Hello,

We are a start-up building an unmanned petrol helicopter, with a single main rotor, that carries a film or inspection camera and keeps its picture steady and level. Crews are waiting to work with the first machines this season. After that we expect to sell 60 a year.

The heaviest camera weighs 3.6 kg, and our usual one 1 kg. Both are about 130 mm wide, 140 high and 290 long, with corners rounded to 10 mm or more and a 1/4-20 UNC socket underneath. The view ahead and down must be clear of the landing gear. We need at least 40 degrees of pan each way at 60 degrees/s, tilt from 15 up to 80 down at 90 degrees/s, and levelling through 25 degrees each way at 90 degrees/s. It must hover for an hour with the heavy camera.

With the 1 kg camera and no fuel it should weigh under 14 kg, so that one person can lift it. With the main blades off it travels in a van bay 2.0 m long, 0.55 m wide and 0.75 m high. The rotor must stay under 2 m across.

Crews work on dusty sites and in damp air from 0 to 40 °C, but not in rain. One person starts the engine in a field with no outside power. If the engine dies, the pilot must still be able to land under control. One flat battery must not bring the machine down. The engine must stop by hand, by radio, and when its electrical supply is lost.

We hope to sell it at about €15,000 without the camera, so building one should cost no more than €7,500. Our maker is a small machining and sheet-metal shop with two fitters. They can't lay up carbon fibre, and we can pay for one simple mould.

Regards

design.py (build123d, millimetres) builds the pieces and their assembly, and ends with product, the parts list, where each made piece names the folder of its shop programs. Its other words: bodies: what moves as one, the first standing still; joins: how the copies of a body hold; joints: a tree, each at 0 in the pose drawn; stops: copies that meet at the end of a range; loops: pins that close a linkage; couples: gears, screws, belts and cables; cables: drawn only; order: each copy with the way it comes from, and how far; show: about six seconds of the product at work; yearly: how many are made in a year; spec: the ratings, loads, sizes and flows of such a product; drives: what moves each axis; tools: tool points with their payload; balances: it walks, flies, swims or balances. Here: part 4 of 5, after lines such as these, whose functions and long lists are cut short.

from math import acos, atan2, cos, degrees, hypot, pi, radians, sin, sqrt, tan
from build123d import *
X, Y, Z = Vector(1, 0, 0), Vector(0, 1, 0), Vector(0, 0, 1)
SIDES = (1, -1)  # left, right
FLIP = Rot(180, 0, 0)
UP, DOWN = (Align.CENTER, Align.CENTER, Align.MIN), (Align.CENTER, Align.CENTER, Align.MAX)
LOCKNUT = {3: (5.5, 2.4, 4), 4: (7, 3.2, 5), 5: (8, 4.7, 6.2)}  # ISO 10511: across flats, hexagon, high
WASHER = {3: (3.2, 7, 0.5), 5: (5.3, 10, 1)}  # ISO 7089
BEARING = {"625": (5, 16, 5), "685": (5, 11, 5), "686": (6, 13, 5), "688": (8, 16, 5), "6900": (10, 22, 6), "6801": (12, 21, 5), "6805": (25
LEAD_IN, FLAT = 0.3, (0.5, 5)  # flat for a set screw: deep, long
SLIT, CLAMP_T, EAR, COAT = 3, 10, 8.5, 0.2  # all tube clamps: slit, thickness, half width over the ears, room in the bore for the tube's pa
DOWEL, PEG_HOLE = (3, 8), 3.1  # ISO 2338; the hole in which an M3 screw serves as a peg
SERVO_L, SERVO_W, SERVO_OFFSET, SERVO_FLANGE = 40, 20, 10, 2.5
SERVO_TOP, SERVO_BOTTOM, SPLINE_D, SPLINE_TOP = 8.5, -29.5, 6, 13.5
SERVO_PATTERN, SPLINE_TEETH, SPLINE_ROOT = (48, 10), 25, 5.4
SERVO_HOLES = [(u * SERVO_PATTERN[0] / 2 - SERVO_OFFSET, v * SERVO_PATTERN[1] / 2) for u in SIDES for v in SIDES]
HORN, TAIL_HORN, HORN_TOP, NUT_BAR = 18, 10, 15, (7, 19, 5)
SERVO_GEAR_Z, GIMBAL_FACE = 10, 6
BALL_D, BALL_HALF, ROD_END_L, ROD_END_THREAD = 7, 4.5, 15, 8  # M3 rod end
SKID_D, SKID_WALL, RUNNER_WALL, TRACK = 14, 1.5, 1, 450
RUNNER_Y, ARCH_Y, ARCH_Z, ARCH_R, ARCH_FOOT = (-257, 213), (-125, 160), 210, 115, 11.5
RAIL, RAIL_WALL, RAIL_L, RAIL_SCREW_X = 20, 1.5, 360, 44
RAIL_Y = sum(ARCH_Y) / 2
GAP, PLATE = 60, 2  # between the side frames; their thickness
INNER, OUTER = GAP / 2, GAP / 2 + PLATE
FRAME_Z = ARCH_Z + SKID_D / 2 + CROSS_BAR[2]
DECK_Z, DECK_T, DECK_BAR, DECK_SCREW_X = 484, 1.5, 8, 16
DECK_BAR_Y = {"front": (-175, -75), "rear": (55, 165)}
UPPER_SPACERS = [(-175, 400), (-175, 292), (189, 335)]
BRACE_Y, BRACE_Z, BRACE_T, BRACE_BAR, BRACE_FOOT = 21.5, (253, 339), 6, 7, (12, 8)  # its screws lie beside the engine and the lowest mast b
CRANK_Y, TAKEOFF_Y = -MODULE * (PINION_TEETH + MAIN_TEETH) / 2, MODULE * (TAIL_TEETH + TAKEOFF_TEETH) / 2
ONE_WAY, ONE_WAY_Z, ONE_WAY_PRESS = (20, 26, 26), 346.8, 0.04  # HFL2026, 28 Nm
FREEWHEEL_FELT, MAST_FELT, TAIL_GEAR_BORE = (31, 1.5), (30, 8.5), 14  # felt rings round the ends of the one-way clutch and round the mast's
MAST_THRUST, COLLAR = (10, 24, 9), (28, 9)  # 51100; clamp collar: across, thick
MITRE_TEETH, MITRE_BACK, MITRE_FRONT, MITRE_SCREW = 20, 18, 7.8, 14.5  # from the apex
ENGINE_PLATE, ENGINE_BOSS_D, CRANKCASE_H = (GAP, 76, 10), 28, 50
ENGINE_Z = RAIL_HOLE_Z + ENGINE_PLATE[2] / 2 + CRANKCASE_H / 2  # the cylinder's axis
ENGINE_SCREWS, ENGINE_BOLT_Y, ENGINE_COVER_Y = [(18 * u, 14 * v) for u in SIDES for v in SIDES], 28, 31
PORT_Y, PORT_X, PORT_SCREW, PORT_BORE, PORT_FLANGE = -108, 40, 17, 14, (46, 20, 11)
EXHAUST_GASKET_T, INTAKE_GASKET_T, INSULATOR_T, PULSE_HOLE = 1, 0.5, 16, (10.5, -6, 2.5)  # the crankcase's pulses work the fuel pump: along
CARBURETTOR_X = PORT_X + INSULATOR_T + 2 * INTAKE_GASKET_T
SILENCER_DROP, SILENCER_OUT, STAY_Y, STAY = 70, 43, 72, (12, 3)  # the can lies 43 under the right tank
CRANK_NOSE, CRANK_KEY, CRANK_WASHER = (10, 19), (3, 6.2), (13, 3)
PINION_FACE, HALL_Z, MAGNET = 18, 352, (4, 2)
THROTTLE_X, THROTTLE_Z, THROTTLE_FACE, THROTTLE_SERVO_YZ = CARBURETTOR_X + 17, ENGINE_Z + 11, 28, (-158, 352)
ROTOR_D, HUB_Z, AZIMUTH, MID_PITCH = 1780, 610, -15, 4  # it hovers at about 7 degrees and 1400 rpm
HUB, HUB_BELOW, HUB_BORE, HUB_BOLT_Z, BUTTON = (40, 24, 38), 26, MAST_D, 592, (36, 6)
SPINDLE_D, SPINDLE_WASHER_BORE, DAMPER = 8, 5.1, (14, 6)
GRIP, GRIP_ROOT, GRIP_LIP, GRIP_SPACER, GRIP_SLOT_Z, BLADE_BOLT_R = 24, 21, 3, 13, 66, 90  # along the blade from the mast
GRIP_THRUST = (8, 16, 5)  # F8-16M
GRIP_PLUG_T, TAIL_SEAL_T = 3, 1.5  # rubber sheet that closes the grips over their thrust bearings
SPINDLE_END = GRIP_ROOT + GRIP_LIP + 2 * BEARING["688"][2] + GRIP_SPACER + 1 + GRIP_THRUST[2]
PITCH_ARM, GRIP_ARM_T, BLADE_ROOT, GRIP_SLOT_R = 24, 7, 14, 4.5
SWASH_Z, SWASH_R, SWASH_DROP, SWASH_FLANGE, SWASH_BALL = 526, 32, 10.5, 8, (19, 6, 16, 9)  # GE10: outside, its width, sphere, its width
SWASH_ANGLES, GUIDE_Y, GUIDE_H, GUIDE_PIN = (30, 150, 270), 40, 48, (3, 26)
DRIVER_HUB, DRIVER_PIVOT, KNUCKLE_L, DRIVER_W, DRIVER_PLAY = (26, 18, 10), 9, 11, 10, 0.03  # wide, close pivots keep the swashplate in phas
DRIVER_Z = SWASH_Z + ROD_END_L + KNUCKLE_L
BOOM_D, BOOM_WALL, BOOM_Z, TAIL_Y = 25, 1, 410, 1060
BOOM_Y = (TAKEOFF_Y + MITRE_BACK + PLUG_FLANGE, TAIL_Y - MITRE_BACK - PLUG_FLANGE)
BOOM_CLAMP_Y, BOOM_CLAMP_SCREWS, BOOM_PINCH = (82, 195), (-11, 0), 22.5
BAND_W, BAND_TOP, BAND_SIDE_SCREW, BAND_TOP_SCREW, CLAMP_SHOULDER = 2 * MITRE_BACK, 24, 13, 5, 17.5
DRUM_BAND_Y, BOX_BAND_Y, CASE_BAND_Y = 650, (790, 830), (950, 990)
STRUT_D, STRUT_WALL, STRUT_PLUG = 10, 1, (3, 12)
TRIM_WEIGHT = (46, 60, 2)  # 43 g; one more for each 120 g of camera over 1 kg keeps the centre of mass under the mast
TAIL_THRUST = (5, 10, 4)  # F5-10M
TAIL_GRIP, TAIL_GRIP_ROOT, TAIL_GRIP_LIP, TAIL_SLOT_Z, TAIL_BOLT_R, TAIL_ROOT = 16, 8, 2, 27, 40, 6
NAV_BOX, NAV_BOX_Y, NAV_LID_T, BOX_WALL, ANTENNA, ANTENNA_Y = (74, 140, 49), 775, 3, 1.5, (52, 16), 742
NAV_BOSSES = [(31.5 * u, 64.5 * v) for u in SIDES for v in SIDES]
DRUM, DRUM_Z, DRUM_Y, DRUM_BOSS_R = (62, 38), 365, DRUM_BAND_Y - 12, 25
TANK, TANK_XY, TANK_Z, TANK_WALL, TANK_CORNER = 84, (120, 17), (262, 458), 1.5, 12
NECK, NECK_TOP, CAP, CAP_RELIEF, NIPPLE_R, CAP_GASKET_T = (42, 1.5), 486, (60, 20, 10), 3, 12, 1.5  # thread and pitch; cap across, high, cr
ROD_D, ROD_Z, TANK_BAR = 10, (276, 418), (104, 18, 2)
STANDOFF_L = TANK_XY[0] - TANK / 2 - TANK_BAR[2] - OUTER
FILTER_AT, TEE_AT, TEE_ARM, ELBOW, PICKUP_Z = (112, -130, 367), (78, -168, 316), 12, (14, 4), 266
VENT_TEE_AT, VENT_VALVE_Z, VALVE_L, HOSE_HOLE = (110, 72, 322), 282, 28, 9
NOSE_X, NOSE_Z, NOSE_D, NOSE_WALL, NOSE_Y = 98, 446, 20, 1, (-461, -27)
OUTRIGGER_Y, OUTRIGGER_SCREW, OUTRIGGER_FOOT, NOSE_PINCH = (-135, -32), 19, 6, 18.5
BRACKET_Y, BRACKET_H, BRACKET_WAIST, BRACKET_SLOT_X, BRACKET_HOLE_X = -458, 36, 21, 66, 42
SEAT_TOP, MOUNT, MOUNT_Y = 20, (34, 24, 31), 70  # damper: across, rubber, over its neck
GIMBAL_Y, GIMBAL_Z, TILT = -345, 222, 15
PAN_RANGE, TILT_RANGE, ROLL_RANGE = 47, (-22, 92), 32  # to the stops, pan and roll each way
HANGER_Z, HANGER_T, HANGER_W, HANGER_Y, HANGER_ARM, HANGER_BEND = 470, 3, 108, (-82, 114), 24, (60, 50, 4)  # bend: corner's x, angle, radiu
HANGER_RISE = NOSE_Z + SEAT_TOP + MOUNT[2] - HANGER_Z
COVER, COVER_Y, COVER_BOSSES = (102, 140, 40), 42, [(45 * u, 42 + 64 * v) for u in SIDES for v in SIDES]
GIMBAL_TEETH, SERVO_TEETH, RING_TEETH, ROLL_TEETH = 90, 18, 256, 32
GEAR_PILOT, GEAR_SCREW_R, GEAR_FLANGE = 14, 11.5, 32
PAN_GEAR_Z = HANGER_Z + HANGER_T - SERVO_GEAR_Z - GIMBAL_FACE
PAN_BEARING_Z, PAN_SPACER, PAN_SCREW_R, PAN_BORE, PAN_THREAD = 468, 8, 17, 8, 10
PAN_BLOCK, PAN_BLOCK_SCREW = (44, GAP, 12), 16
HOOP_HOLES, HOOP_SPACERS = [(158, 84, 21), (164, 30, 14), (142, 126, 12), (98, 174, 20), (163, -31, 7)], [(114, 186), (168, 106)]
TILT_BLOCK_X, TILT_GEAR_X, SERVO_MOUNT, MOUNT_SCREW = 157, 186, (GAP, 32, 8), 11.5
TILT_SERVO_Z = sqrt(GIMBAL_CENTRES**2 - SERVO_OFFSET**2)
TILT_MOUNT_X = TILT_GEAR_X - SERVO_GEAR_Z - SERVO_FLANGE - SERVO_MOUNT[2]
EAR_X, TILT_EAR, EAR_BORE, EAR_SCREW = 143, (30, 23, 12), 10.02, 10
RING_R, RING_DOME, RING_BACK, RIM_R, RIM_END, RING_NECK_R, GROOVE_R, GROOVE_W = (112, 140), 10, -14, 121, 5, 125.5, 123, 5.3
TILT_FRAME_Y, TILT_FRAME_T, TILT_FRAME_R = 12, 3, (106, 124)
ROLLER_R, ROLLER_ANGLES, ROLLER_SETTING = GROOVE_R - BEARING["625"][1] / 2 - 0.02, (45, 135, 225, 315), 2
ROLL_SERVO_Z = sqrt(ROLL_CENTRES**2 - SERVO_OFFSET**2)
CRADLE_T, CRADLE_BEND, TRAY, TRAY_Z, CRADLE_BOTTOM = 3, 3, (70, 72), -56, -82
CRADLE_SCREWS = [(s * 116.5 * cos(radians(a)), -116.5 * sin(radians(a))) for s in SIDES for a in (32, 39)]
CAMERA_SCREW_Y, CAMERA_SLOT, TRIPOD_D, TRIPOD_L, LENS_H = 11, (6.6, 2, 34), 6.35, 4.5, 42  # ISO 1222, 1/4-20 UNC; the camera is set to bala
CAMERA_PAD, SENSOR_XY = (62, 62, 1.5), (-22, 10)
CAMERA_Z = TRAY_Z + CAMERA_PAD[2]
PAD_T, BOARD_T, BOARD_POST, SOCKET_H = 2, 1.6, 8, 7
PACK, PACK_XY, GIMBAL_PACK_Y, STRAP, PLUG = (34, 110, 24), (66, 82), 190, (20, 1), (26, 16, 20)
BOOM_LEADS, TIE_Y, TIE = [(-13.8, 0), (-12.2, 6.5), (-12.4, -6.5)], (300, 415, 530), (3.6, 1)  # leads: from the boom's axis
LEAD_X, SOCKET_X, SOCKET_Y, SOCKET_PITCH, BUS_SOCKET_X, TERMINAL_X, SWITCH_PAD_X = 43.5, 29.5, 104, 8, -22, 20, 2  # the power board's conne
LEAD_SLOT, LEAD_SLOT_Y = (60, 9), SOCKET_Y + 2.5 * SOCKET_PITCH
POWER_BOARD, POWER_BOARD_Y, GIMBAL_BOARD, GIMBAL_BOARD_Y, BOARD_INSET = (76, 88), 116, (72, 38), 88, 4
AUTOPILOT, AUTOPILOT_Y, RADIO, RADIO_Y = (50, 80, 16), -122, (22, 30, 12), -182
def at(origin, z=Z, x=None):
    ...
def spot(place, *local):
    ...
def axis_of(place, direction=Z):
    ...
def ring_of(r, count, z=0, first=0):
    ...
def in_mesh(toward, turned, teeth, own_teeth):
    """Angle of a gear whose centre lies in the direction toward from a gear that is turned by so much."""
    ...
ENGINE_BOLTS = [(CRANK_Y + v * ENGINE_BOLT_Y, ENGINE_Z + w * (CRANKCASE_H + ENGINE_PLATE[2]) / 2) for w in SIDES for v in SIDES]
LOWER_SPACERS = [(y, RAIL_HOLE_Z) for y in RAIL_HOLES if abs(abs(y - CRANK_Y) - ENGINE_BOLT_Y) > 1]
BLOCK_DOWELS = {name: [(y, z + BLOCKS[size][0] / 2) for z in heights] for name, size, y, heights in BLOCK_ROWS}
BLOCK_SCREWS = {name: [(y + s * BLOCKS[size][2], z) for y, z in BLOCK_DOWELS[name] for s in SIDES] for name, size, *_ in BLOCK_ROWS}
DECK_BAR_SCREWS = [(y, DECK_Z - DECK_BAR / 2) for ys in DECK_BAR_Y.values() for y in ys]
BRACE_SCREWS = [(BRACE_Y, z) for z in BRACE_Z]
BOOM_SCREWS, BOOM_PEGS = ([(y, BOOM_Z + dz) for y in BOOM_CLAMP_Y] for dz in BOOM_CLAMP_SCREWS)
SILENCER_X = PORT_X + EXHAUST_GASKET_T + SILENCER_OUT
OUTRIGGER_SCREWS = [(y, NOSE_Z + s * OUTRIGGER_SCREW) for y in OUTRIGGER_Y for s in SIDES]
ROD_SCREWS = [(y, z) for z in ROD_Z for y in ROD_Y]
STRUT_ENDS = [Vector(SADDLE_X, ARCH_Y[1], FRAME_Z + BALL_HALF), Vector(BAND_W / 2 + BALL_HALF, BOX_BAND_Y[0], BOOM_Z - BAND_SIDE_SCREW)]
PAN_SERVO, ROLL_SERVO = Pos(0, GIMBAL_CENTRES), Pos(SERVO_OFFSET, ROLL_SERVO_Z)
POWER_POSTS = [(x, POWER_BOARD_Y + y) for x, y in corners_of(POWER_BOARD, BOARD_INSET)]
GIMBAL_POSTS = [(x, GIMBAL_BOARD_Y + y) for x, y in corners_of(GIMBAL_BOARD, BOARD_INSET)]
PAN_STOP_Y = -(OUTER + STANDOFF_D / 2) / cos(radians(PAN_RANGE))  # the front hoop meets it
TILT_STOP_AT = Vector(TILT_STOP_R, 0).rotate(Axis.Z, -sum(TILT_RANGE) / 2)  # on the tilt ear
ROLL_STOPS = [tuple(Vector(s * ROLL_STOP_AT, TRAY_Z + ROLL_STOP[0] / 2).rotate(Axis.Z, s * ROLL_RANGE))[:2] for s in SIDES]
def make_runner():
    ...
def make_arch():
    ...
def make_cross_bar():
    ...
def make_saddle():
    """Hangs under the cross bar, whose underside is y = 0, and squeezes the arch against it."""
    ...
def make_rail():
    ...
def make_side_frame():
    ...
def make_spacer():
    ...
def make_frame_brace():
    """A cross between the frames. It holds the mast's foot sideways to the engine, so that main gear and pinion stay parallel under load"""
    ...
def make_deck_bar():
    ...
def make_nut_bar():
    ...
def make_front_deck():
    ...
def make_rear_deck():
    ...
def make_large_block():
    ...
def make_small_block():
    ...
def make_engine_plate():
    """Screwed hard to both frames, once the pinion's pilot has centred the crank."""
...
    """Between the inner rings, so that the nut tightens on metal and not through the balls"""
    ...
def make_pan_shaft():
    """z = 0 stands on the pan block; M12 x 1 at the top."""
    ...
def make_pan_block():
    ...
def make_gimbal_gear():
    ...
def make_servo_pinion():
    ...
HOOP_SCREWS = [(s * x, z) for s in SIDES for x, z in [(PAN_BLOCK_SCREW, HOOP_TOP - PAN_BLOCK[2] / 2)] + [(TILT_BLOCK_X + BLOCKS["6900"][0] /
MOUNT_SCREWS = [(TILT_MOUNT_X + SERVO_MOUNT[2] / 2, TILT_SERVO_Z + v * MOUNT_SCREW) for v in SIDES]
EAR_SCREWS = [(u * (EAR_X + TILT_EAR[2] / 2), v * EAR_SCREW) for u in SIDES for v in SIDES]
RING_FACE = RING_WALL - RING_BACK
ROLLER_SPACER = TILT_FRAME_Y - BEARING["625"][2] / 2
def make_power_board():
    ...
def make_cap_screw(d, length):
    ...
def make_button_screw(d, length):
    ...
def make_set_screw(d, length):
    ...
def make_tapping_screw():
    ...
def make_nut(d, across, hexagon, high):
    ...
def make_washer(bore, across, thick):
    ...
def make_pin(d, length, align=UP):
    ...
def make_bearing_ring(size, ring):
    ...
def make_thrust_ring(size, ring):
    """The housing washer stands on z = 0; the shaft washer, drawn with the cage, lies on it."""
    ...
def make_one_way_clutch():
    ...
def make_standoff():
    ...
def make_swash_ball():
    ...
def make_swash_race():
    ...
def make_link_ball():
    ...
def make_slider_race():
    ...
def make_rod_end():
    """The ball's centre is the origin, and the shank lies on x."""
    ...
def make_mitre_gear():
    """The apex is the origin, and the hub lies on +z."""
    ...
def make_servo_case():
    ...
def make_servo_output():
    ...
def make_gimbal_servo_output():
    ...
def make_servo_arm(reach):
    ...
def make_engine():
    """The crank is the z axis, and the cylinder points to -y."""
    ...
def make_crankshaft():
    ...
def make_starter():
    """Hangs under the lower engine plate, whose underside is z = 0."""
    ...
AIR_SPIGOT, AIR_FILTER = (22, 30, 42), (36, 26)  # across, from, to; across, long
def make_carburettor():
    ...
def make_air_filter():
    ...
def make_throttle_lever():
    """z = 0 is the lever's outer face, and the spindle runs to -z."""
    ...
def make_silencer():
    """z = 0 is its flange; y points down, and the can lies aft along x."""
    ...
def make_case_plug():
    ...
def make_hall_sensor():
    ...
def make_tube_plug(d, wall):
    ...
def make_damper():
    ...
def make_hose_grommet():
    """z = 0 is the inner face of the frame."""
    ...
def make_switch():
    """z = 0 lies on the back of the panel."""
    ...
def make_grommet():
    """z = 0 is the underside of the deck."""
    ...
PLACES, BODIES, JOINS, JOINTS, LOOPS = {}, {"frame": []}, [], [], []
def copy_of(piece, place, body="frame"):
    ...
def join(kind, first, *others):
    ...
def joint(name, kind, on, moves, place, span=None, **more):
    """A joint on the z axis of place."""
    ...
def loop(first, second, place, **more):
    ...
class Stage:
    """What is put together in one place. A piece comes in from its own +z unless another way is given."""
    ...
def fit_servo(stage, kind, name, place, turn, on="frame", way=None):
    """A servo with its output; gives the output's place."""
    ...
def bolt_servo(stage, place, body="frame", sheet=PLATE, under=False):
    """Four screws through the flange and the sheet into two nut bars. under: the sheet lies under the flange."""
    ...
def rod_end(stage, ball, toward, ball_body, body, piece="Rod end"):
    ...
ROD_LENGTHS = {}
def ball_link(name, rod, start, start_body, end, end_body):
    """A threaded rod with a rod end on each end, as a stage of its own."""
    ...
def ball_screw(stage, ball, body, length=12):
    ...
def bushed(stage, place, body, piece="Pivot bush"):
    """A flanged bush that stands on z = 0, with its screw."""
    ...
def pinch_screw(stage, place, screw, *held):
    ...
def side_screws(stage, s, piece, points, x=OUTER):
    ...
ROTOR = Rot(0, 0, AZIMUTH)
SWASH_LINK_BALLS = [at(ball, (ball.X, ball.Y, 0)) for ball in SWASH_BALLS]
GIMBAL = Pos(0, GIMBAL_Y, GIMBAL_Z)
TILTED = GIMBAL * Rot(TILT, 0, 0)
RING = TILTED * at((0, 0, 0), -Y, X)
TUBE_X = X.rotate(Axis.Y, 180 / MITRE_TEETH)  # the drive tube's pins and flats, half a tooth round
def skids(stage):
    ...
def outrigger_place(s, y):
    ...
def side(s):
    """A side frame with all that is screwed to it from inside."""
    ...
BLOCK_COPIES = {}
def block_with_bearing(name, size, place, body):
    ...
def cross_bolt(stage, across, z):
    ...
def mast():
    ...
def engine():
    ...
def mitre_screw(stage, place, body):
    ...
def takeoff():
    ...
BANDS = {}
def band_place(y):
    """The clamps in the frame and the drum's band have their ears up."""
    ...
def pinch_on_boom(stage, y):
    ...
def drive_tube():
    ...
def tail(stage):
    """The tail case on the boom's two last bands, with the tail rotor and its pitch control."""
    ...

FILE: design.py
def boom():
    stage = Stage("boom")
    pipe = stage.put("Boom", at((0, BOOM_Y[0], BOOM_Z), Y, X))
    for y in (*BOOM_CLAMP_Y, DRUM_BAND_Y, *BOX_BAND_Y, *CASE_BAND_Y):
        BANDS[y] = stage.put("Boom clamp" if y in BOOM_CLAMP_Y else "Boom band", band_place(y), way=Y, travel=1000)
    for y in (DRUM_BAND_Y, *BOX_BAND_Y):  # the others are pinched once their pegs are in
        pinch_on_boom(stage, y)
    stage.fit(drive_tube(), Y, 1000)
    join("press", pipe, "Tube damper-1", "Tube damper-2")
    for k, (apex, out) in enumerate(((TAKEOFF_Y, -Y), (TAIL_Y, Y))):
        centre = Vector(0, apex, BOOM_Z)
        place = at(centre - out * MITRE_BACK, -out)
        join("glue", pipe, plug := stage.put("Boom plug", place, way=out))
        stage.bearing("686", place, "drive tube", "frame", f"Drive stub-{k + 1}", plug, out)
        stage.put("Mitre gear", gear := at(centre, -out, TUBE_X), "drive tube", out, 40)
        mitre_screw(stage, gear, "drive tube")
    tail(stage)
    return stage

def fix_blocks(stage, s, row):
    """Dowels and screws through one frame into the bearing blocks of a shaft."""
    dowels = stage.put_all("Pin 3x8", [at((s * (OUTER - DOWEL[1]), y, z), s * X) for y, z in BLOCK_DOWELS[row]], travel=90)
    for dowel, block in zip(dowels, [copy for name, copy in BLOCK_COPIES.items() if row in name]):
        join("glue", dowel, block)
    side_screws(stage, s, "Screw M3x8", BLOCK_SCREWS[row])


def fix_frame(stage, s):
    """Screws one frame to the engine, its rail and front outrigger, the spacers, the deck bars and the brace. On the right frame each is screwed as it is put."""
    first = s < 0
    side_screws(stage, s, "Screw M4x10", ENGINE_BOLTS[:2])
    stage.put("Rail", at((s * OUTER, RAIL_Y, FRAME_Z), -s * Y, s * X), way=s * X)
    side_screws(stage, s, "Screw M4x12", ENGINE_BOLTS[2:], OUTER + RAIL_WALL)
    stage.put("Outrigger", outrigger_place(s, OUTRIGGER_Y[0]), way=s * X)  # two spacers take its moment across the frames
    for screw, points, x in (("Screw M4x16", OUTRIGGER_SCREWS[:2], OUTER + OUTRIGGER_FOOT), ("Screw M4x12", LOWER_SPACERS, OUTER + RAIL_WALL), ("Screw M4x10", UPPER_SPACERS, OUTER)):
        if first:
            stage.put_all("Spacer", [at((-INNER, y, z), X) for y, z in points])
        side_screws(stage, s, screw, points, x)
    if first:
        stage.put_all("Deck bar", [Pos(0, y, z) for y, z in DECK_BAR_SCREWS], way=X)
    side_screws(stage, s, "Screw M3x8", DECK_BAR_SCREWS)
    if first:
        stage.put("Frame brace", at((0, BRACE_Y, sum(BRACE_Z) / 2), -Y, X), way=X)
    side_screws(stage, s, "Screw M3x8", BRACE_SCREWS)


def airframe():
    stage = Stage("airframe")
    stage.fit(side(-1), Z)
    stage.fit(mast(), X)
    fix_blocks(stage, -1, "mast")
    stage.fit(takeoff(), path=[[0, 4, 0], [100, 0, 0]])  # into mesh last
    fix_blocks(stage, -1, "take-off")
    stage.fit(engine(), path=[[0, -4, 0], [150, 0, 0]])
    fix_blocks(stage, -1, "pinion")
    fix_frame(stage, -1)
    stage.fit(side(1), X)
    for row in BLOCK_DOWELS:
        fix_blocks(stage, 1, row)
    fix_frame(stage, 1)
    stage.fit(boom(), Y, 200)
    side_screws(stage, -1, "Screw M3x22", BOOM_PEGS)
    side_screws(stage, -1, "Screw M3x8", BOOM_SCREWS)
    side_screws(stage, 1, "Screw M3x8", BOOM_SCREWS + BOOM_PEGS)
    for y in BOOM_CLAMP_Y:
        pinch_on_boom(stage, y)
    return stage


def struts(stage):
    for s in SIDES:
        low, high = (Vector(s * p.X, p.Y, p.Z) for p in STRUT_ENDS)
        strut, along = Stage(f"strut {s}"), (high - low).normalized()
        pipe = strut.put("Strut", at(low + along * (ROD_END_L + STRUT_PLUG[0]), along))
        for ball, other, out in ((at(low, Z), high, -along), (at(high, s * X), low, along)):
            join("glue", pipe, strut.put("Strut plug", at(ball.position - out * ROD_END_L, -out), way=out))
            strut.screws("Set screw M3x12", [ball.position - out * (ROD_END_L - 6)], out)
            rod_end(strut, ball, other, "frame", "frame", "Strut end")
        stage.fit(strut, (s, 0, 1), 20)
        ball_screw(stage, at(low, Z), "frame", 16)
        ball_screw(stage, at(high, s * X), "frame", 14)


def engine_fittings(stage):
    stage.put("Starter", under := Pos(0, CRANK_Y, ENGINE_Z - CRANKCASE_H / 2 - ENGINE_PLATE[2]), way=-Z)
    stage.screws_on("Screw M4x16", under, [(0, s * ENGINE_COVER_Y, -8) for s in SIDES], -Z)
    lever, port = at((THROTTLE_X, PORT_Y - THROTTLE_FACE, THROTTLE_Z), -Y, -X), lambda x: at((x, PORT_Y, ENGINE_Z), (x, 0, 0), Y)
    for piece, x in (("Intake gasket", PORT_X), ("Insulator", PORT_X + INTAKE_GASKET_T), ("Intake gasket", CARBURETTOR_X - INTAKE_GASKET_T), ("Exhaust gasket", -PORT_X)):
        stage.put(piece, port(x))
    carburettor, _ = stage.unit([("Carburettor", port(CARBURETTOR_X), "frame"), ("Throttle lever", lever, "throttle lever")], X, 60)
    stage.put("Silencer", port(-PORT_X - EXHAUST_GASKET_T), travel=100)
    for screw, x in (("Screw M5x30", CARBURETTOR_X), ("Screw M5x16", -PORT_X - EXHAUST_GASKET_T)):
        stage.screws_on(screw, port(x), [(v * PORT_SCREW, 0, 5) for v in SIDES])
    join("press", carburettor, stage.put("Air filter", port(CARBURETTOR_X + AIR_SPIGOT[1])))
    stage.put("Silencer stay", stay := at((0, STAY_Y, FRAME_Z + RAIL_WALL), Z, -X), travel=20)
    stage.screws_on("Screw M4x10", stay, [(SILENCER_X, 0, STAY[1])])
    stage.screws_on("Screw M4x12", stay, [(RAIL_SCREW_X, 0, STAY[1])])
    stage.put("Locknut M4", stay * at((RAIL_SCREW_X, 0, -RAIL_WALL), -Z), travel=10)
    joint("throttle lever", "hinge", "frame", "throttle lever", lever, [-37.5, 37.5])
    ball, far = at((OUTER + SERVO_FLANGE + SPLINE_TOP + BALL_HALF, THROTTLE_SERVO_YZ[0] + HORN, THROTTLE_SERVO_YZ[1]), X), lever * Pos(HORN, 0, BALL_HALF)
    stage.fit(ball_link("throttle rod", "Throttle rod", ball, "throttle", far, "throttle lever"), (1, -1, 0), 30)
    ball_screw(stage, ball, "throttle")
    ball_screw(stage, far, "throttle lever")


def swashplate():
    stage, centre = Stage("swashplate"), ROTOR * Pos(0, 0, SWASH_Z)
    upper = stage.put("Swash upper ring", centre, "swash upper")
    join("glue", upper, stage.unit([("Swash ball", centre, "swash ball"), ("Swash race", centre, "swash upper")], Z)[1])
    lower, plane = Stage("lower ring"), Pos(0, 0, SWASH_Z - SWASH_DROP)
    ring = lower.put("Swash lower ring", plane, "swash lower")
    inner, _ = lower.bearing("6805", plane * Pos(0, 0, -BEARING["6805"][2] / 2), "swash upper", "swash lower", housing=ring)
    join("glue", upper, inner)
    join("glue", ring, lower.put("Guide pin", plane * at((0, SWASH_R - BALL_HALF - 6, 0), Y), "swash lower"))
    stage.fit(lower, -Z, 30)
    joint("swash slide", "slide", "rotor", "swash ball", centre, [-3.4, 3.4])
    joint("swash tilt", "ball", "swash ball", "swash upper", centre, {"tilt": [-10, 10], "lean": [-10, 10], "turn": [-1, 1]})  # cyclic takes 8 degrees of it
    joint("swash bearing", "hinge", "swash upper", "swash lower", plane)
    return stage


def grip_place(k):
    return ROTOR * Rot(0, 0, 180 * k) * at((0, 0, HUB_Z), X, Z) * Rot(0, 0, -MID_PITCH)


def head():
    stage, centre = Stage("head"), ROTOR * Pos(0, 0, HUB_Z)
    hub = stage.put("Hub", centre, "rotor")
    spindle = stage.put("Spindle", centre * at((-SPINDLE_END, 0, 0), X), "rotor", travel=100)
    for k in (0, 1):
        name, place = f"grip {k + 1}", grip_place(k)
        join("press", stage.put("Head damper", place * Pos(0, 0, HUB[0] / 2 - DAMPER[1]), "rotor"), hub, spindle)
        stage.put("Spindle collar", place * Pos(0, 0, HUB[0] / 2), "rotor")
        grip, z, wide = stage.put("Grip", place, name), GRIP_ROOT + GRIP_LIP, BEARING["688"][2]
        stage.bearing("688", place * Pos(0, 0, z), "rotor", name, spindle, grip, travel=90)
        stage.put("Grip spacer", place * Pos(0, 0, z + wide), name, travel=90)
        stage.bearing("688", place * Pos(0, 0, z + wide + GRIP_SPACER), "rotor", name, spindle, grip, travel=90)
        stage.put("Thrust shim", place * Pos(0, 0, z + 2 * wide + GRIP_SPACER), name, travel=90)
        thrust = place * Pos(0, 0, SPINDLE_END - GRIP_THRUST[2])
        stage.unit([("F8-16 housing washer", thrust, name), ("F8-16 shaft washer", thrust, "rotor")], axis_of(place), 90)
        stage.put("Spindle washer", place * Pos(0, 0, SPINDLE_END), "rotor")
        stage.screws_on("Screw M5x12", place, [(0, 0, SPINDLE_END + CRANK_WASHER[1])], body="rotor")
        join("glue", grip, stage.put("Grip plug", place * Pos(0, 0, GRIP_SLOT_Z - GRIP_PLUG_T - 0.5), name, travel=90))
        joint(name, "hinge", "rotor", name, place * Pos(0, 0, z) * FLIP, [-17, 17])  # collective pitch from -4 to +12 degrees, and 8 of cyclic each way on top of it
    stage.put("Head button", top := centre * Pos(0, 0, HUB[2] - HUB_BELOW), "rotor")
    stage.screws_on("Button screw M4x8", top, [(0, 0, 3)], body="rotor")
    return stage


def rotor_controls(stage):
    stage.fit(swashplate(), Z, 120)
    for ball in SWASH_LINK_BALLS:
        ball_screw(stage, ball, "swash lower", 14)
    stage.put("Driver hub", ROTOR * Pos(0, 0, DRIVER_Z), "rotor", travel=70)
    for k in (0, 1):
        half, arm_name, link_name = ROTOR * Rot(0, 0, 180 * k), f"driver arm {k + 1}", f"driver link {k + 1}"
        stage.screws_on("Set screw M3x4", half, [(0, DRIVER_HUB[1] / 2, DRIVER_Z)], Y, "rotor")
        driver, pivot = Stage(f"driver {k + 1}"), half * at((-DRIVER_PIVOT, DRIVER_HUB[1] / 2, DRIVER_Z), Y, X)
        knee, ball = half * at((PITCH_ARM, 0, DRIVER_Z), -Y, -Z), half * at((PITCH_ARM, 0, SWASH_Z), X)
        driver.put("Knuckle", knee, link_name)
        driver.screws_on("Set screw M3x12", knee, [(KNUCKLE_L + 7, 0, 0)], X, link_name)
        rod_end(driver, ball, knee.position, "swash upper", link_name)
        driver.put("Driver arm", pivot * Pos(0, 0, DRIVER_PLAY), arm_name)
        bushed(driver, knee * Pos(0, 0, -DRIVER_W / 2 - DRIVER_PLAY), arm_name, "Long bush")
        stage.fit(driver, axis_of(pivot), 40)
        bushed(stage, pivot, "rotor", "Long bush")
        ball_screw(stage, ball, "swash upper", 14)
        joint(arm_name, "hinge", "rotor", arm_name, pivot, [-12, 12])
        joint(link_name, "hinge", arm_name, link_name, knee, [-14, 14])
        loop(link_name, "swash upper", ball, type="ball")
    stage.fit(head(), Z, 40)
    cross_bolt(stage, HUB[1], HUB_BOLT_Z)
    for k in (0, 1):
        low, high = ROTOR * Rot(0, 0, 180 * k) * at((0, -PITCH_ARM, SWASH_Z), -Y), grip_place(k) * at((0, PITCH_ARM, 0), Y)
        stage.fit(ball_link(f"pitch link {k + 1}", "Pitch rod", high, f"grip {k + 1}", low, "swash upper"), axis_of(low), 20)
        ball_screw(stage, low, "swash upper", 14)
        ball_screw(stage, high, f"grip {k + 1}", 14)
    guide, spool = Stage("guide"), at((0, GUIDE_Y + PLATE / 2, SWASH_Z - SWASH_DROP), Y)
    guide.put("Swash guide", Pos(0, GUIDE_Y, DECK_Z + DECK_T))
    guide.put("Guide spool", spool, "guide spool", Z)
    stage.fit(guide, Y, 9.6)
    joint("guide spool", "slide", "swash lower", "guide spool", spool, [-2, 2.5])
    loop("frame", "guide spool", spool, type="slot", along=[0, 0, 1])
    stage.screws("Screw M3x12", [(s * DECK_SCREW_X, DECK_BAR_Y["rear"][0], DECK_Z + DECK_T + PLATE) for s in SIDES], Z)


def nose(stage):
    tubes = stage.put_all("Nose tube", [at((s * NOSE_X, NOSE_Y[0], NOSE_Z), Y) for s in SIDES], way=-Y, travel=150)
    for s, pipe in zip(SIDES, tubes):
        for y in OUTRIGGER_Y:
            place = outrigger_place(s, y)
            pinch_screw(stage, place, NOSE_PINCH, f"Outrigger-{[p.position for p in PLACES['Outrigger']].index(place.position) + 1}", pipe)
        for y in (GIMBAL_Y + MOUNT_Y, GIMBAL_Y - MOUNT_Y):
            place = at((s * NOSE_X, y - s * CLAMP_T / 2, NOSE_Z), s * Y, s * X)
            pinch_screw(stage, place, NOSE_PINCH, stage.put("Damper seat", place, way=-Y, travel=220), pipe)
    stage.put_all("Damper", [Pos(u * NOSE_X, GIMBAL_Y + v * MOUNT_Y, NOSE_Z + SEAT_TOP) for u in SIDES for v in SIDES])
    join("clamp", stage.put("Nose bracket", at((0, BRACKET_Y + CLAMP_T, NOSE_Z), -Y, X)), *tubes)
    stage.screws("Screw M3x25", [(s * BRACKET_SCREW_X, BRACKET_Y + CLAMP_T / 2, NOSE_Z + BRACKET_H / 2 - 3.2) for s in SIDES], Z)
    for plug, pipe in zip(stage.put_all("Nose plug", [at((s * NOSE_X, NOSE_Y[0], NOSE_Z), -Y) for s in SIDES]), tubes):
        join("press", plug, pipe)


def servo_pinion(stage, piece, output, body):
    stage.put(piece, output * Pos(0, 0, SERVO_GEAR_Z), body, travel=12)
    stage.screws_on("Button screw M3x8", output, [(0, 0, SERVO_GEAR_Z + GIMBAL_FACE)], body=body)


def on_pad(stage, piece, place, under, body="frame", pads=((0, 0),), pad="Foam pad"):
    """A unit that is stuck on pads."""
    tapes = stage.put_all(pad, [place * Pos(*p) for p in pads], body)
    unit = stage.put(piece, place * Pos(0, 0, PAD_T), body)
    for tape in tapes:
        join("glue", tape, under, unit)
    return unit


def board_on_posts(stage, piece, sheet, posts, under, centre_y):
    """sheet: the place of the underside of the sheet that carries it."""
    join("press", under, *stage.put_all("Standoff M3x8", [sheet * Pos(*p) for p in posts], way=-Z, travel=10))  # clinched
    stage.put(piece, sheet * Pos(0, centre_y, BOARD_POST))
    stage.screws_on("Screw M3x6", sheet, [(*p, BOARD_POST + BOARD_T) for p in posts])


def pan_unit():
    stage, under = Stage("pan unit"), Pos(0, GIMBAL_Y, HANGER_Z)
    top = under * Pos(0, 0, HANGER_T)
    hanger, housing = stage.put("Hanger", under), stage.put("Pan housing", top)
    stage.screws_on("Button screw M3x8", under, ring_of(PAN_SCREW_R, 4, 0, 45), -Z)
    low, _ = stage.bearing("6801", Pos(0, GIMBAL_Y, PAN_BEARING_Z), "pan", "frame", housing=housing)
    stage.put("Pan spacer", between := Pos(0, GIMBAL_Y, PAN_BEARING_Z + BEARING["6801"][2]))
    stage.put("Pan sleeve", between, "pan")
    high, _ = stage.bearing("6801", Pos(0, GIMBAL_Y, PAN_TOP - BEARING["6801"][2]), "pan", "frame", housing=housing)
    place = top * PAN_SERVO * FLIP
    output = fit_servo(stage, "Gimbal servo", "pan pinion", place, top * PAN_SERVO * Rot(0, 0, in_mesh(90, 0, GIMBAL_TEETH, SERVO_TEETH)) * FLIP)
    bolt_servo(stage, place, sheet=HANGER_T)
    servo_pinion(stage, "Servo pinion", output, "pan pinion")
    wheel = Stage("pan wheel")
    shaft = wheel.put("Pan shaft", Pos(0, GIMBAL_Y, PAN_BLOCK_TOP), "pan")
    wheel.put("Gimbal gear", gear := Pos(0, GIMBAL_Y, PAN_GEAR_Z), "pan")
    wheel.screws_on("Button screw M3x12", gear, ring_of(GEAR_SCREW_R, 4, GIMBAL_FACE, 45), body="pan")
    wheel.put("Pan block", block := Pos(0, GIMBAL_Y, PAN_BLOCK_TOP - PAN_BLOCK[2]), "pan", -Z)
    wheel.screws_on("Screw M3x20", block, ring_of(GEAR_SCREW_R, 4, 0, 45), -Z, "pan")
    stage.fit(wheel, -Z, 50)
    join("press", shaft, low, high)
    stage.put("Shim 12x15", Pos(0, GIMBAL_Y, PAN_TOP), "pan")
    stage.put("Nut M12x1", Pos(0, GIMBAL_Y, PAN_TOP + 1), "pan")
    board_on_posts(stage, "Gimbal board", under, GIMBAL_POSTS, hanger, GIMBAL_BOARD_Y)
    stage.put("Pan stop", under * Pos(0, PAN_STOP_Y) * FLIP)
    stage.screws_on("Screw M4x10", top, [(0, PAN_STOP_Y)])
    joint("pan", "hinge", "frame", "pan", Pos(0, GIMBAL_Y, PAN_BEARING_Z), [-PAN_RANGE, PAN_RANGE])
    joint("pan pinion", "hinge", "frame", "pan pinion", top * PAN_SERVO)
    return stage


def roll_unit():
    stage, rollers = Stage("roll unit"), ring_of(ROLLER_R, 4, -TILT_FRAME_Y, ROLLER_ANGLES[0])
    toward = degrees(atan2(ROLL_SERVO_Z, SERVO_OFFSET))
    join("glue", stage.put("Roll ring", RING, "roll"), stage.put("Ring fairing", RING, "roll"))
    cradle = Stage("cradle")
    join("glue", tray := cradle.put("Cradle", TILTED, "roll"), cradle.put("Camera pad", TILTED * Pos(0, 0, TRAY_Z), "roll"))
    on_pad(cradle, "Inertial sensor", TILTED * Pos(*SENSOR_XY, TRAY_Z - CRADLE_T) * FLIP, tray, "roll")
    stage.fit(cradle, axis_of(RING, -Z), 60)
    stage.screws_on("Screw M3x10", RING, [(*p, RING_FACE) for p in CRADLE_SCREWS], body="roll")
    stage.put_all("Locknut M3", [RING * Pos(*p, -RING_BACK - CRADLE_T) * FLIP for p in CRADLE_SCREWS], "roll")
    for k, p in enumerate(rollers):
        roller, name, place = Stage(f"roller {k + 1}"), f"roller {k + 1}", RING * Pos(p)
        pin = roller.put("Roller pin", place, "tilt")
        roller.bearing("625", place * Pos(0, 0, ROLLER_SPACER), "tilt", name, shaft=pin, way=axis_of(place, -Z))
        roller.put("Roller spacer", place, "tilt", axis_of(place, -Z))
        stage.fit(roller, path=[list(axis_of(RING, (-p[0] / 20, -p[1] / 20, 0))), list(axis_of(RING, (0, 0, -30)))])
        joint(name, "hinge", "tilt", name, place * Pos(0, 0, ROLLER_SPACER))
    back = RING * Pos(0, 0, -TILT_FRAME_Y - TILT_FRAME_T)
    stage.put("Tilt frame", back, "tilt", axis_of(RING, -Z), 80)
    stage.screws_on("Screw M3x10", back, [p[:2] for p in rollers], -Z, "tilt")
    for s in SIDES:
        ear = stage.put("Tilt ear", place := TILTED * at((s * EAR_X, 0, 0), s * X, -s * Z), "tilt")
        if s > 0:
            join("glue", ear, stage.put("Tilt stop", place * Pos(TILT_STOP_AT), "tilt"))
    for s, p in zip(SIDES, ROLL_STOPS):
        stage.put("Roll stop", RING * Pos(*p, -TILT_FRAME_Y), "tilt", -s * X, 20)
    stage.screws_on("Screw M3x10", back, EAR_SCREWS + ROLL_STOPS, -Z, "tilt")
    output = fit_servo(stage, "Gimbal servo", "roll pinion", back * ROLL_SERVO, back * ROLL_SERVO * Rot(0, 0, in_mesh(toward, 0, RING_TEETH, ROLL_TEETH)), "tilt")
    stage.put_all("Nut bar", [back * Pos(s * SERVO_PATTERN[0] / 2, ROLL_SERVO_Z, TILT_FRAME_T) for s in SIDES], "tilt", axis_of(RING, Y), 25)
    stage.screws_on("Screw M3x10", back * ROLL_SERVO, [(*p, -SERVO_FLANGE) for p in SERVO_HOLES], -Z, "tilt")
    pinion = copy_of("Roll pinion", output * Pos(0, 0, SERVO_GEAR_Z), "roll pinion")
    stage.steps.append({"put": [pinion], "path": [list(axis_of(RING, (0, 0, 7))), list(axis_of(RING, (0, 40, 0)))]})
    stage.screws_on("Button screw M3x8", output, [(0, 0, SERVO_GEAR_Z + GIMBAL_FACE)], body="roll pinion")
    joint("roll", "hinge", "tilt", "roll", RING, [-ROLL_RANGE, ROLL_RANGE])
    joint("roll pinion", "hinge", "tilt", "roll pinion", back * ROLL_SERVO)
    return stage


def hoop():
    stage = Stage("hoop")
    on_hoop = lambda s, points: [spot(GIMBAL, x, s * OUTER, z) for x, z in points]
    spacers, blocks = [(s * x, z) for s in SIDES for x, z in HOOP_SPACERS], [p for p in HOOP_SCREWS if abs(p[0]) > PAN_BLOCK_SCREW]
    stage.fit(roll_unit(), Z)
    for s in SIDES:
        trunnion = Stage(f"trunnion {s}")  # its bearing is pressed on at the bench; then it slides into the ear
        shaft = trunnion.put("Tilt shaft" if s > 0 else "Tilt pin", TILTED * at((s * EAR_X, 0, 0), s * X, -Y), "tilt")
        block, inner = block_with_bearing(f"tilt block {s}", "6900", GIMBAL * at((s * TILT_BLOCK_X, 0, 0), s * X, Y), "tilt")
        trunnion.fit(block, -s * X, 30)
        join("press", inner, shaft)
        stage.fit(trunnion, s * X, 20)
        stage.screws_on("Set screw M4x6", TILTED, [(s * (EAR_X + TILT_EAR[2] / 2), TILT_FRAME_Y - TILT_EAR[1] + FLAT[0] * (s > 0), 0)], -Y, "tilt")
    stage.put("Hoop", GIMBAL * at((0, OUTER, 0), -Y, X), "pan", Y, 100)
    stage.put_all("Hoop spacer", [GIMBAL * at((x, INNER, z), -Y) for x, z in spacers], "pan")
    stage.put("Servo mount", GIMBAL * at((TILT_MOUNT_X, 0, TILT_SERVO_Z), X, Y), "pan", X)
    stage.put("Hoop", GIMBAL * at((0, -INNER, 0), -Y, X), "pan", -Y, 100)
    for s in SIDES:
        stage.screws("Screw M3x8", on_hoop(s, blocks + MOUNT_SCREWS), s * Y, "pan")
        stage.screws("Screw M4x10", on_hoop(s, spacers), s * Y, "pan")
    place = GIMBAL * at((TILT_GEAR_X - SERVO_GEAR_Z, -SERVO_OFFSET, TILT_SERVO_Z), X, -Y)
    turn = in_mesh(degrees(atan2(TILT_SERVO_Z, -SERVO_OFFSET)), TILT, GIMBAL_TEETH, SERVO_TEETH)
    output = fit_servo(stage, "Gimbal servo", "tilt pinion", place, place * Rot(0, 0, turn - 180), "pan", X)
    stage.screws_on("Screw M3x10", place, SERVO_HOLES, body="pan")
    stage.put("Gimbal gear", gear := TILTED * at((TILT_GEAR_X, 0, 0), X, Y), "tilt")
    stage.screws_on("Button screw M3x12", gear, ring_of(GEAR_SCREW_R, 4, GIMBAL_FACE, 45), body="tilt")
    servo_pinion(stage, "Servo pinion", output, "tilt pinion")
    joint("tilt", "hinge", "pan", "tilt", GIMBAL * at((TILT_BLOCK_X + 7, 0, 0), X), [end - TILT for end in TILT_RANGE])  # down is positive
    joint("tilt pinion", "hinge", "pan", "tilt pinion", place)
    return stage


def gimbal(stage):
    stage.fit(pan_unit(), Z, 100)
    stage.screws("Screw M4x10", [(u * NOSE_X, GIMBAL_Y + v * MOUNT_Y, HANGER_Z + HANGER_RISE + HANGER_T) for u in SIDES for v in SIDES], Z)
    stage.fit(hoop(), -Z, 30)
    for s in SIDES:
        stage.screws("Screw M3x8", [spot(GIMBAL, x, s * OUTER, z) for x, z in HOOP_SCREWS if abs(x) == PAN_BLOCK_SCREW], s * Y, "pan")
    stage.put("Nose cover", top := Pos(0, GIMBAL_Y, HANGER_Z + HANGER_T))  # once the hoop's leads are plugged in
    stage.screws_on("Screw M3x45", top, [(*p, COVER[2]) for p in COVER_BOSSES])


def tanks(stage):
    for s in SIDES:
        tank, centre = Stage(f"tank {s}"), Pos(s * TANK_XY[0], TANK_XY[1])
        tank.put("Tank", centre * Pos(0, 0, TANK_Z[0]))
        tank.put("Pickup weight", centre * Pos(0, -NIPPLE_R, PICKUP_Z), travel=240)
        tank.put("Cap gasket", centre * Pos(0, 0, NECK_TOP))
        tank.put("Tank cap", cap := centre * Pos(0, 0, CAP_Z))
        filler = cap * Pos(s * NIPPLE_XY[0], NIPPLE_XY[1], CAP[1])
        join("press", tank.put("Nipple", filler), tank.put("Filler cap", filler * Pos(0, 0, 4)))  # nipple and elbows go in with thread sealant
        tank.put_all("Elbow", [cap * at((0, -NIPPLE_R, CAP[1]), Z, -Y), cap * at((-s * NIPPLE_XY[0], NIPPLE_XY[1], CAP[1]), Z, Y)])  # pickup, vent
        inside = OUTER + STANDOFF_L + TANK_BAR[2]
        outside = inside + TANK + 0.4
        side_screws(stage, s, "Set screw M4x20", ROD_SCREWS, inside + 9)
        stage.put_all("Tank bar", [at((s * (OUTER + STANDOFF_L), TANK_XY[1], z), s * X, Y) for z in ROD_Z])
        stage.put_all("Tank rod", [at((s * inside, y, z), s * X) for y, z in ROD_SCREWS])
        stage.fit(tank, s * X, 100)
        stage.put_all("Tank bar", [at((s * outside, TANK_XY[1], z), s * X, Y) for z in ROD_Z])
        side_screws(stage, s, "Screw M4x10", ROD_SCREWS, outside + TANK_BAR[2])
    stage.put_all("Fuel filter", [Pos(s * FILTER_AT[0], *FILTER_AT[1:]) for s in SIDES], way=-Y)
    stage.put_all("Fuel tee", [Pos(TEE_AT), at(VENT_TEE_AT, X, Z)], way=X)
    stage.put("Vent valve", Pos(*VENT_TEE_AT[:2], VENT_VALVE_Z), way=Y)  # it lets air in, and out under pressure, so the tanks fill and breathe but can't spill or siphon


NIPPLE_XY = ring_of(NIPPLE_R, 3, 0, 30)[0]
CAP_Z = NECK_TOP + 1.3 - CAP[1] + CAP[2]  # the gasket is squeezed to 1.3


def decks(stage):
    rear, sheet = Stage("rear deck"), Pos(0, 0, DECK_Z)
    board_on_posts(rear, "Power board", sheet, POWER_POSTS, rear.put("Rear deck", sheet), POWER_BOARD_Y)
    rear.put_all("Grommet", [sheet * Pos(s * LEAD_X, LEAD_SLOT_Y) for s in SIDES], way=-Z, travel=10)
    stage.fit(rear, Z, 140)
    stage.put("Front deck", sheet)
    stage.screws("Screw M3x10", [(s * DECK_SCREW_X, y, DECK_Z + DECK_T) for s in SIDES for y in (*DECK_BAR_Y["front"], DECK_BAR_Y["rear"][1])], Z)


def tie_on(stage, piece, place, held):
    stage.steps.append({"put": [band := copy_of(piece, place)], "in_place": "tied"})
    join("tie", band, held)


def electrics(stage):
    top = DECK_Z + DECK_T
    on_pad(stage, "Autopilot", Pos(0, AUTOPILOT_Y, top), "Front deck-1", pads=[(0, s * 22) for s in SIDES])
    on_pad(stage, "Radio", Pos(0, RADIO_Y, top), "Front deck-1")
    packs = [("Servo pack", Pos(s * PACK_XY[0], PACK_XY[1], top)) for s in SIDES] + [("Gimbal pack", Pos(0, GIMBAL_PACK_Y, top) * Rot(0, 0, 90))]
    for piece, place in packs:
        pack = on_pad(stage, piece, place, "Rear deck-1", pads=[(0, s * 34) for s in SIDES], pad="Pack pad")
        tie_on(stage, "Pack strap", place, pack)
        join("glue", pack, stage.put("Pack plug", place * Pos(0, -(PACK[1] + PLUG[1]) / 2, PAD_T + 3), way=Z))  # it is on the pack's own short lead
    for y in TIE_Y:
        tie_on(stage, "Cable tie", at((0, y, BOOM_Z), -Y, X), "Boom-1")
    for k, standoff in enumerate(PLACES["Tank standoff"], 1):
        x, y, z = standoff.position
        if x > 0 and y > TANK_XY[1]:
            tie_on(stage, "Lead tie", at((LEAD_X, y, z), X + Z, Y), f"Tank standoff-{k}")
    box = stage.put("Nav box", floor := Pos(0, NAV_BOX_Y, BOOM_Z + BAND_TOP))
    stage.screws("Screw M3x8", [(s * BAND_TOP_SCREW, y, BOOM_Z + BAND_TOP + 3) for s in SIDES for y in BOX_BAND_Y], Z)
    on_pad(stage, "Satellite receiver", floor * Pos(0, -22, 3), box)
    lid = stage.put("Nav lid", rim := floor * Pos(0, 0, NAV_BOX[2]))
    stage.screws_on("Tapping screw 2.9x9.5", rim, [(*p, NAV_LID_T) for p in NAV_BOSSES])
    on_pad(stage, "Antenna", rim * Pos(0, ANTENNA_Y - NAV_BOX_Y, NAV_LID_T), lid)
    drum, back = Stage("drum"), at((0, DRUM_Y, DRUM_Z), -Y, X)
    on_pad(drum, "Video transmitter", back * Pos(0, 0, BOX_WALL), drum.put("Drum", back))
    drum.put("Drum lid", front := back * Pos(0, 0, DRUM[1]))
    drum.screws_on("Tapping screw 2.9x9.5", front, ring_of(DRUM_BOSS_R, 2, NAV_LID_T))
    stage.fit(drum, -Z, 80)
    stage.screws("Screw M3x10", [(s * BAND_TOP_SCREW, DRUM_BAND_Y, BOOM_Z - BAND_TOP - 4) for s in SIDES], -Z)


def blades(stage):
    for k in (0, 1):
        body, place = f"grip {k + 1}", grip_place(k) * at((0, 0, BLADE_BOLT_R), X, Z)
        stage.put("Main blade", place, body, axis_of(place, X), 40)
        stage.put("Washer M5", place * Pos(0, 0, GRIP / 2), body)
        stage.screws_on("Screw M5x35", place, [(0, 0, GRIP / 2 + WASHER[5][2])], body=body)
        stage.put("Washer M5", place * FLIP * Pos(0, 0, GRIP / 2), body, travel=12)
        stage.put("Locknut M5", place * FLIP * Pos(0, 0, GRIP / 2 + WASHER[5][2]), body, travel=12)
        body, place = f"tail grip {k + 1}", PLACES["Tail grip"][k] * at((0, 0, TAIL_BOLT_R), X, Z)
        stage.put("Tail blade", place, body, axis_of(place, X), 40)
        stage.screws_on("Screw M3x22", place, [(0, 0, -TAIL_GRIP / 2)], -Z, body)
        stage.put("Locknut M3", place * Pos(0, 0, TAIL_GRIP / 2), body, travel=8)


def helicopter():
    stage = Stage()
    skids(stage)
    stage.fit(airframe(), Z, 100)
    stage.screws("Screw M4x8", [(s * RAIL_SCREW_X, y, FRAME_Z + RAIL_WALL) for y in ARCH_Y for s in SIDES], Z)
    for fit_next in (struts, engine_fittings, decks, rotor_controls, nose, gimbal, tanks, electrics):
        fit_next(stage)
    stage.put("Camera", TILTED * Pos(0, CAMERA_SCREW_Y, CAMERA_Z), "roll", axis_of(RING), 300)
    stage.put("Camera screw", TILTED * Pos(0, CAMERA_SCREW_Y, TRAY_Z - CRADLE_T) * FLIP, "roll", travel=12)
    stage.put("Trim weight", Pos(0, sum(CASE_BAND_Y) / 2, BOOM_Z + BAND_TOP))
    stage.screws("Screw M3x8", [(s * BAND_TOP_SCREW, y, BOOM_Z + BAND_TOP + TRIM_WEIGHT[2]) for s in SIDES for y in CASE_BAND_Y], Z)
    blades(stage)
    return stage.steps


ORDER = helicopter()


def copies(piece, shape):
    return [place * shape for place in PLACES[piece]]


if __name__ == "__main__":
    assembly = Compound(children=[
        *copies("Runner", make_runner()),  # Runner
        *copies("Arch", make_arch()),  # Arch

        *copies("Runner plug", make_tube_plug(SKID_D, RUNNER_WALL)),  # Runner plug
        *copies("Cross bar", make_cross_bar()),  # Cross bar
        *copies("Saddle", make_saddle()),  # Saddle
        *copies("Screw M3x25", make_cap_screw(3, 25)),  # Screw M3x25
        *copies("Rail", make_rail()),  # Rail
        *copies("Screw M4x8", make_cap_screw(4, 8)),  # Screw M4x8
        *copies("Side frame", make_side_frame()),  # Side frame
        *copies("Hose grommet", make_hose_grommet()),  # Hose grommet
        *copies("Outrigger", make_outrigger()),  # Outrigger
        *copies("Screw M4x14", make_cap_screw(4, 14)),  # Screw M4x14
        *copies("Locknut M4", make_nut(4, *LOCKNUT[4])),  # Locknut M4
        *copies("Tank standoff", make_tank_standoff()),  # Tank standoff
        *copies("Screw M4x10", make_cap_screw(4, 10)),  # Screw M4x10
        *copies("Servo", make_servo_case()),  # Servo
        *copies("Servo output", make_servo_output()),  # Servo output
        *copies("Nut bar", make_nut_bar()),  # Nut bar
        *copies("Screw M3x10", make_cap_screw(3, 10)),  # Screw M3x10
        *copies("Servo arm", make_servo_arm(HORN)),  # Servo arm
        *copies("Screw M3x8", make_cap_screw(3, 8)),  # Screw M3x8
        *copies("Swash rod", make_pin(3, ROD_LENGTHS["Swash rod"], DOWN)),  # Swash rod
        *copies("Rod end", make_rod_end()),  # Rod end
        *copies("Rod end ball", make_link_ball()),  # Rod end ball
        *copies("Screw M3x12", make_cap_screw(3, 12)),  # Screw M3x12
        *copies("Hall sensor", make_hall_sensor()),  # Hall sensor
        *copies("Mast", make_mast()),  # Mast
        *copies("Gear hub", make_gear_hub()),  # Gear hub
        *copies("One-way clutch", make_one_way_clutch()),  # One-way clutch
        *copies("Freewheel felt", make_washer(ONE_WAY[1], *FREEWHEEL_FELT)),  # Freewheel felt
        *copies("Main gear", make_main_gear()),  # Main gear
        *copies("Freewheel sleeve", make_freewheel_sleeve()),  # Freewheel sleeve
        *copies("Tail gear", make_tail_gear()),  # Tail gear
        *copies("Screw M4x30", make_cap_screw(4, 30)),  # Screw M4x30
        *copies("Mast collar", make_mast_collar()),  # Mast collar
        *copies("Screw M3x14", make_cap_screw(3, 14)),  # Screw M3x14
        *copies("51100 housing washer", make_thrust_ring(MAST_THRUST, "housing")),  # 51100 housing washer
        *copies("51100 shaft washer", make_thrust_ring(MAST_THRUST, "shaft")),  # 51100 shaft washer
        *copies("Mast felt", make_washer(MAST_THRUST[1], *MAST_FELT)),  # Mast felt
        *copies("Large block", make_large_block()),  # Large block
        *copies("6900 inner", make_bearing_ring("6900", "inner")),  # 6900 inner
        *copies("6900 outer", make_bearing_ring("6900", "outer")),  # 6900 outer
        *copies("Engine", make_engine()),  # Engine
        *copies("Crankshaft", make_crankshaft()),  # Crankshaft
        *copies("Engine plate", make_engine_plate()),  # Engine plate
        *copies("Screw M5x16", make_cap_screw(5, 16)),  # Screw M5x16
        *copies("Shroud", make_shroud()),  # Shroud
        *copies("Fan hub", make_fan_hub()),  # Fan hub
        *copies("Fan", make_fan()),  # Fan
        *copies("Crank washer", make_crank_washer()),  # Crank washer
        *copies("Button screw M6x16", make_button_screw(6, 16)),  # Button screw M6x16
        *copies("Shroud lid", make_shroud_lid()),  # Shroud lid
        *copies("Tapping screw 2.9x9.5", make_tapping_screw()),  # Tapping screw 2.9x9.5
        *copies("Clutch", make_clutch()),  # Clutch
        *copies("685 inner", make_bearing_ring("685", "inner")),  # 685 inner
        *copies("685 outer", make_bearing_ring("685", "outer")),  # 685 outer
        *copies("Bell", make_bell()),  # Bell
        *copies("Lining", make_lining()),  # Lining
        *copies("Magnet", make_pin(*MAGNET)),  # Magnet
        *copies("Pinion", make_pinion()),  # Pinion
        *copies("Pinion collar", make_pinion_collar()),  # Pinion collar
        *copies("Set screw M4x5", make_set_screw(4, 5)),  # Set screw M4x5
        *copies("Take-off shaft", make_takeoff_shaft()),  # Take-off shaft
        *copies("Small block", make_small_block()),  # Small block
        *copies("686 inner", make_bearing_ring("686", "inner")),  # 686 inner
        *copies("686 outer", make_bearing_ring("686", "outer")),  # 686 outer
        *copies("Mitre gear", make_mitre_gear()),  # Mitre gear
        *copies("Gear case", make_gear_case()),  # Gear case
        *copies("Case plug", make_case_plug()),  # Case plug
        *copies("Pin 3x8", make_pin(*DOWEL)),  # Pin 3x8
        *copies("Set screw M3x4", make_set_screw(3, 4)),  # Set screw M3x4
        *copies("Spacer", make_spacer()),  # Spacer
        *copies("Deck bar", make_deck_bar()),  # Deck bar
        *copies("Frame brace", make_frame_brace()),  # Frame brace
        *copies("Screw M4x16", make_cap_screw(4, 16)),  # Screw M4x16
        *copies("Switch", make_switch()),  # Switch
        *copies("Nut M6x0.75", make_nut(6, 10, 3.2, 3.2)),  # Nut M6x0.75
        *copies("Boom", make_boom()),  # Boom
        *copies("Boom clamp", make_boom_clamp()),  # Boom clamp
        *copies("Screw M3x16", make_cap_screw(3, 16)),  # Screw M3x16
        *copies("Boom band", make_boom_band()),  # Boom band
        *copies("Drive tube", make_drive_tube()),  # Drive tube
        *copies("Drive stub", make_drive_stub()),  # Drive stub
        *copies("Pin 2x8", make_pin(2, 8)),  # Pin 2x8
        *copies("688 inner", make_bearing_ring("688", "inner")),  # 688 inner
        *copies("688 outer", make_bearing_ring("688", "outer")),  # 688 outer
        *copies("Tube damper", make_tube_damper()),  # Tube damper
        *copies("Boom plug", make_boom_plug()),  # Boom plug
        *copies("Tail plate", make_tail_plate()),  # Tail plate
        *copies("Fin", make_fin()),  # Fin
        *copies("Tail shaft", make_tail_shaft()),  # Tail shaft
        *copies("Tail spacer", make_tail_spacer()),  # Tail spacer
        *copies("Crank post", make_crank_post()),  # Crank post
        *copies("Screw M3x20", make_cap_screw(3, 20)),  # Screw M3x20
        *copies("Slider sleeve", make_slider_sleeve()),  # Slider sleeve
        *copies("Slider ring", make_slider_ring()),  # Slider ring
        *copies("Pitch yoke", make_pitch_yoke()),  # Pitch yoke
        *copies("Bellcrank", make_bellcrank()),  # Bellcrank
        *copies("Fork spacer", make_fork_spacer()),  # Fork spacer
        *copies("Fork arm", make_fork_arm()),  # Fork arm
        *copies("Slider ball", make_link_ball()),  # Slider ball
        *copies("Slider race", make_slider_race()),  # Slider race
        *copies("Pivot bush", make_pivot_bush()),  # Pivot bush
        *copies("Long bush", make_long_bush()),  # Long bush
        *copies("Tail hub", make_tail_hub()),  # Tail hub
        *copies("Tail grip", make_tail_grip()),  # Tail grip
        *copies("Tail shim", make_tail_shim()),  # Tail shim
        *copies("F5-10 housing washer", make_thrust_ring(TAIL_THRUST, "housing")),  # F5-10 housing washer
        *copies("F5-10 shaft washer", make_thrust_ring(TAIL_THRUST, "shaft")),  # F5-10 shaft washer
        *copies("Washer M3", make_washer(*WASHER[3])),  # Washer M3
        *copies("Screw M3x6", make_cap_screw(3, 6)),  # Screw M3x6
        *copies("Tail grip seal", make_tail_grip_seal()),  # Tail grip seal
        *copies("Tail link", make_tail_link()),  # Tail link
        *copies("Link bush", make_link_bush()),  # Link bush
        *copies("Screw M2.5x8", make_cap_screw(2.5, 8)),  # Screw M2.5x8
        *copies("Tail servo plate", make_tail_servo_plate()),  # Tail servo plate
        *copies("Tail servo", make_servo_case()),  # Tail servo
        *copies("Tail servo output", make_servo_output()),  # Tail servo output
        *copies("Tail servo arm", make_servo_arm(TAIL_HORN)),  # Tail servo arm
        *copies("Tail rod", make_pin(3, ROD_LENGTHS["Tail rod"], DOWN)),  # Tail rod
        *copies("Screw M4x12", make_cap_screw(4, 12)),  # Screw M4x12
        *copies("Strut", make_strut()),  # Strut
        *copies("Strut plug", make_strut_plug()),  # Strut plug
        *copies("Strut end", make_rod_end()),  # Strut end
        *copies("Strut end ball", make_link_ball()),  # Strut end ball
        *copies("Set screw M3x12", make_set_screw(3, 12)),  # Set screw M3x12
        *copies("Starter", make_starter()),  # Starter
        *copies("Intake gasket", make_intake_gasket()),  # Intake gasket
        *copies("Insulator", make_insulator()),  # Insulator
        *copies("Carburettor", make_carburettor()),  # Carburettor
        *copies("Throttle lever", make_throttle_lever()),  # Throttle lever
        *copies("Exhaust gasket", make_exhaust_gasket()),  # Exhaust gasket
        *copies("Silencer", make_silencer()),  # Silencer
        *copies("Screw M5x30", make_cap_screw(5, 30)),  # Screw M5x30
        *copies("Air filter", make_air_filter()),  # Air filter
        *copies("Silencer stay", make_silencer_stay()),  # Silencer stay
        *copies("Throttle rod", make_pin(3, ROD_LENGTHS["Throttle rod"], DOWN)),  # Throttle rod
        *copies("Rear deck", make_rear_deck()),  # Rear deck
        *copies("Standoff M3x8", make_standoff()),  # Standoff M3x8
        *copies("Power board", make_power_board()),  # Power board
        *copies("Grommet", make_grommet()),  # Grommet
        *copies("Front deck", make_front_deck()),  # Front deck
        *copies("Swash upper ring", make_swash_upper()),  # Swash upper ring
        *copies("Swash ball", make_swash_ball()),  # Swash ball
        *copies("Swash race", make_swash_race()),  # Swash race
        *copies("Swash lower ring", make_swash_lower()),  # Swash lower ring
        *copies("6805 inner", make_bearing_ring("6805", "inner")),  # 6805 inner
        *copies("6805 outer", make_bearing_ring("6805", "outer")),  # 6805 outer
        *copies("Guide pin", make_pin(*GUIDE_PIN)),  # Guide pin
        *copies("Driver hub", make_driver_hub()),  # Driver hub
        *copies("Knuckle", make_knuckle()),  # Knuckle
        *copies("Driver arm", make_driver_arm()),  # Driver arm
        *copies("Hub", make_hub()),  # Hub
        *copies("Spindle", make_spindle()),  # Spindle
        *copies("Head damper", make_head_damper()),  # Head damper
        *copies("Spindle collar", make_spindle_collar()),  # Spindle collar
        *copies("Grip", make_grip()),  # Grip
        *copies("Grip spacer", make_grip_spacer()),  # Grip spacer
        *copies("Thrust shim", make_thrust_shim()),  # Thrust shim
        *copies("F8-16 housing washer", make_thrust_ring(GRIP_THRUST, "housing")),  # F8-16 housing washer
        *copies("F8-16 shaft washer", make_thrust_ring(GRIP_THRUST, "shaft")),  # F8-16 shaft washer
        *copies("Spindle washer", make_spindle_washer()),  # Spindle washer
        *copies("Screw M5x12", make_cap_screw(5, 12)),  # Screw M5x12
        *copies("Grip plug", make_grip_plug()),  # Grip plug
        *copies("Head button", make_head_button()),  # Head button
        *copies("Button screw M4x8", make_button_screw(4, 8)),  # Button screw M4x8
        *copies("Pitch rod", make_pin(3, ROD_LENGTHS["Pitch rod"], DOWN)),  # Pitch rod
        *copies("Swash guide", make_swash_guide()),  # Swash guide
        *copies("Guide spool", make_guide_spool()),  # Guide spool
        *copies("Nose tube", make_nose_tube()),  # Nose tube
        *copies("Damper seat", make_damper_seat()),  # Damper seat
        *copies("Damper", make_damper()),  # Damper
        *copies("Nose bracket", make_nose_bracket()),  # Nose bracket
        *copies("Nose plug", make_tube_plug(NOSE_D, NOSE_WALL)),  # Nose plug
        *copies("Hanger", make_hanger()),  # Hanger
        *copies("Pan housing", make_pan_housing()),  # Pan housing
        *copies("Button screw M3x8", make_button_screw(3, 8)),  # Button screw M3x8
        *copies("6801 inner", make_bearing_ring("6801", "inner")),  # 6801 inner
        *copies("6801 outer", make_bearing_ring("6801", "outer")),  # 6801 outer
        *copies("Pan spacer", make_pan_spacer()),  # Pan spacer
        *copies("Pan sleeve", make_pan_sleeve()),  # Pan sleeve
        *copies("Pan stop", make_tank_standoff()),  # Pan stop
        *copies("Gimbal servo", make_servo_case()),  # Gimbal servo
        *copies("Gimbal servo output", make_gimbal_servo_output()),  # Gimbal servo output
        *copies("Servo pinion", make_servo_pinion()),  # Servo pinion
        *copies("Pan shaft", make_pan_shaft()),  # Pan shaft
        *copies("Gimbal gear", make_gimbal_gear()),  # Gimbal gear
        *copies("Button screw M3x12", make_button_screw(3, 12)),  # Button screw M3x12
        *copies("Pan block", make_pan_block()),  # Pan block
        *copies("Shim 12x15", make_washer(12.1, 15, 1)),  # Shim 12x15
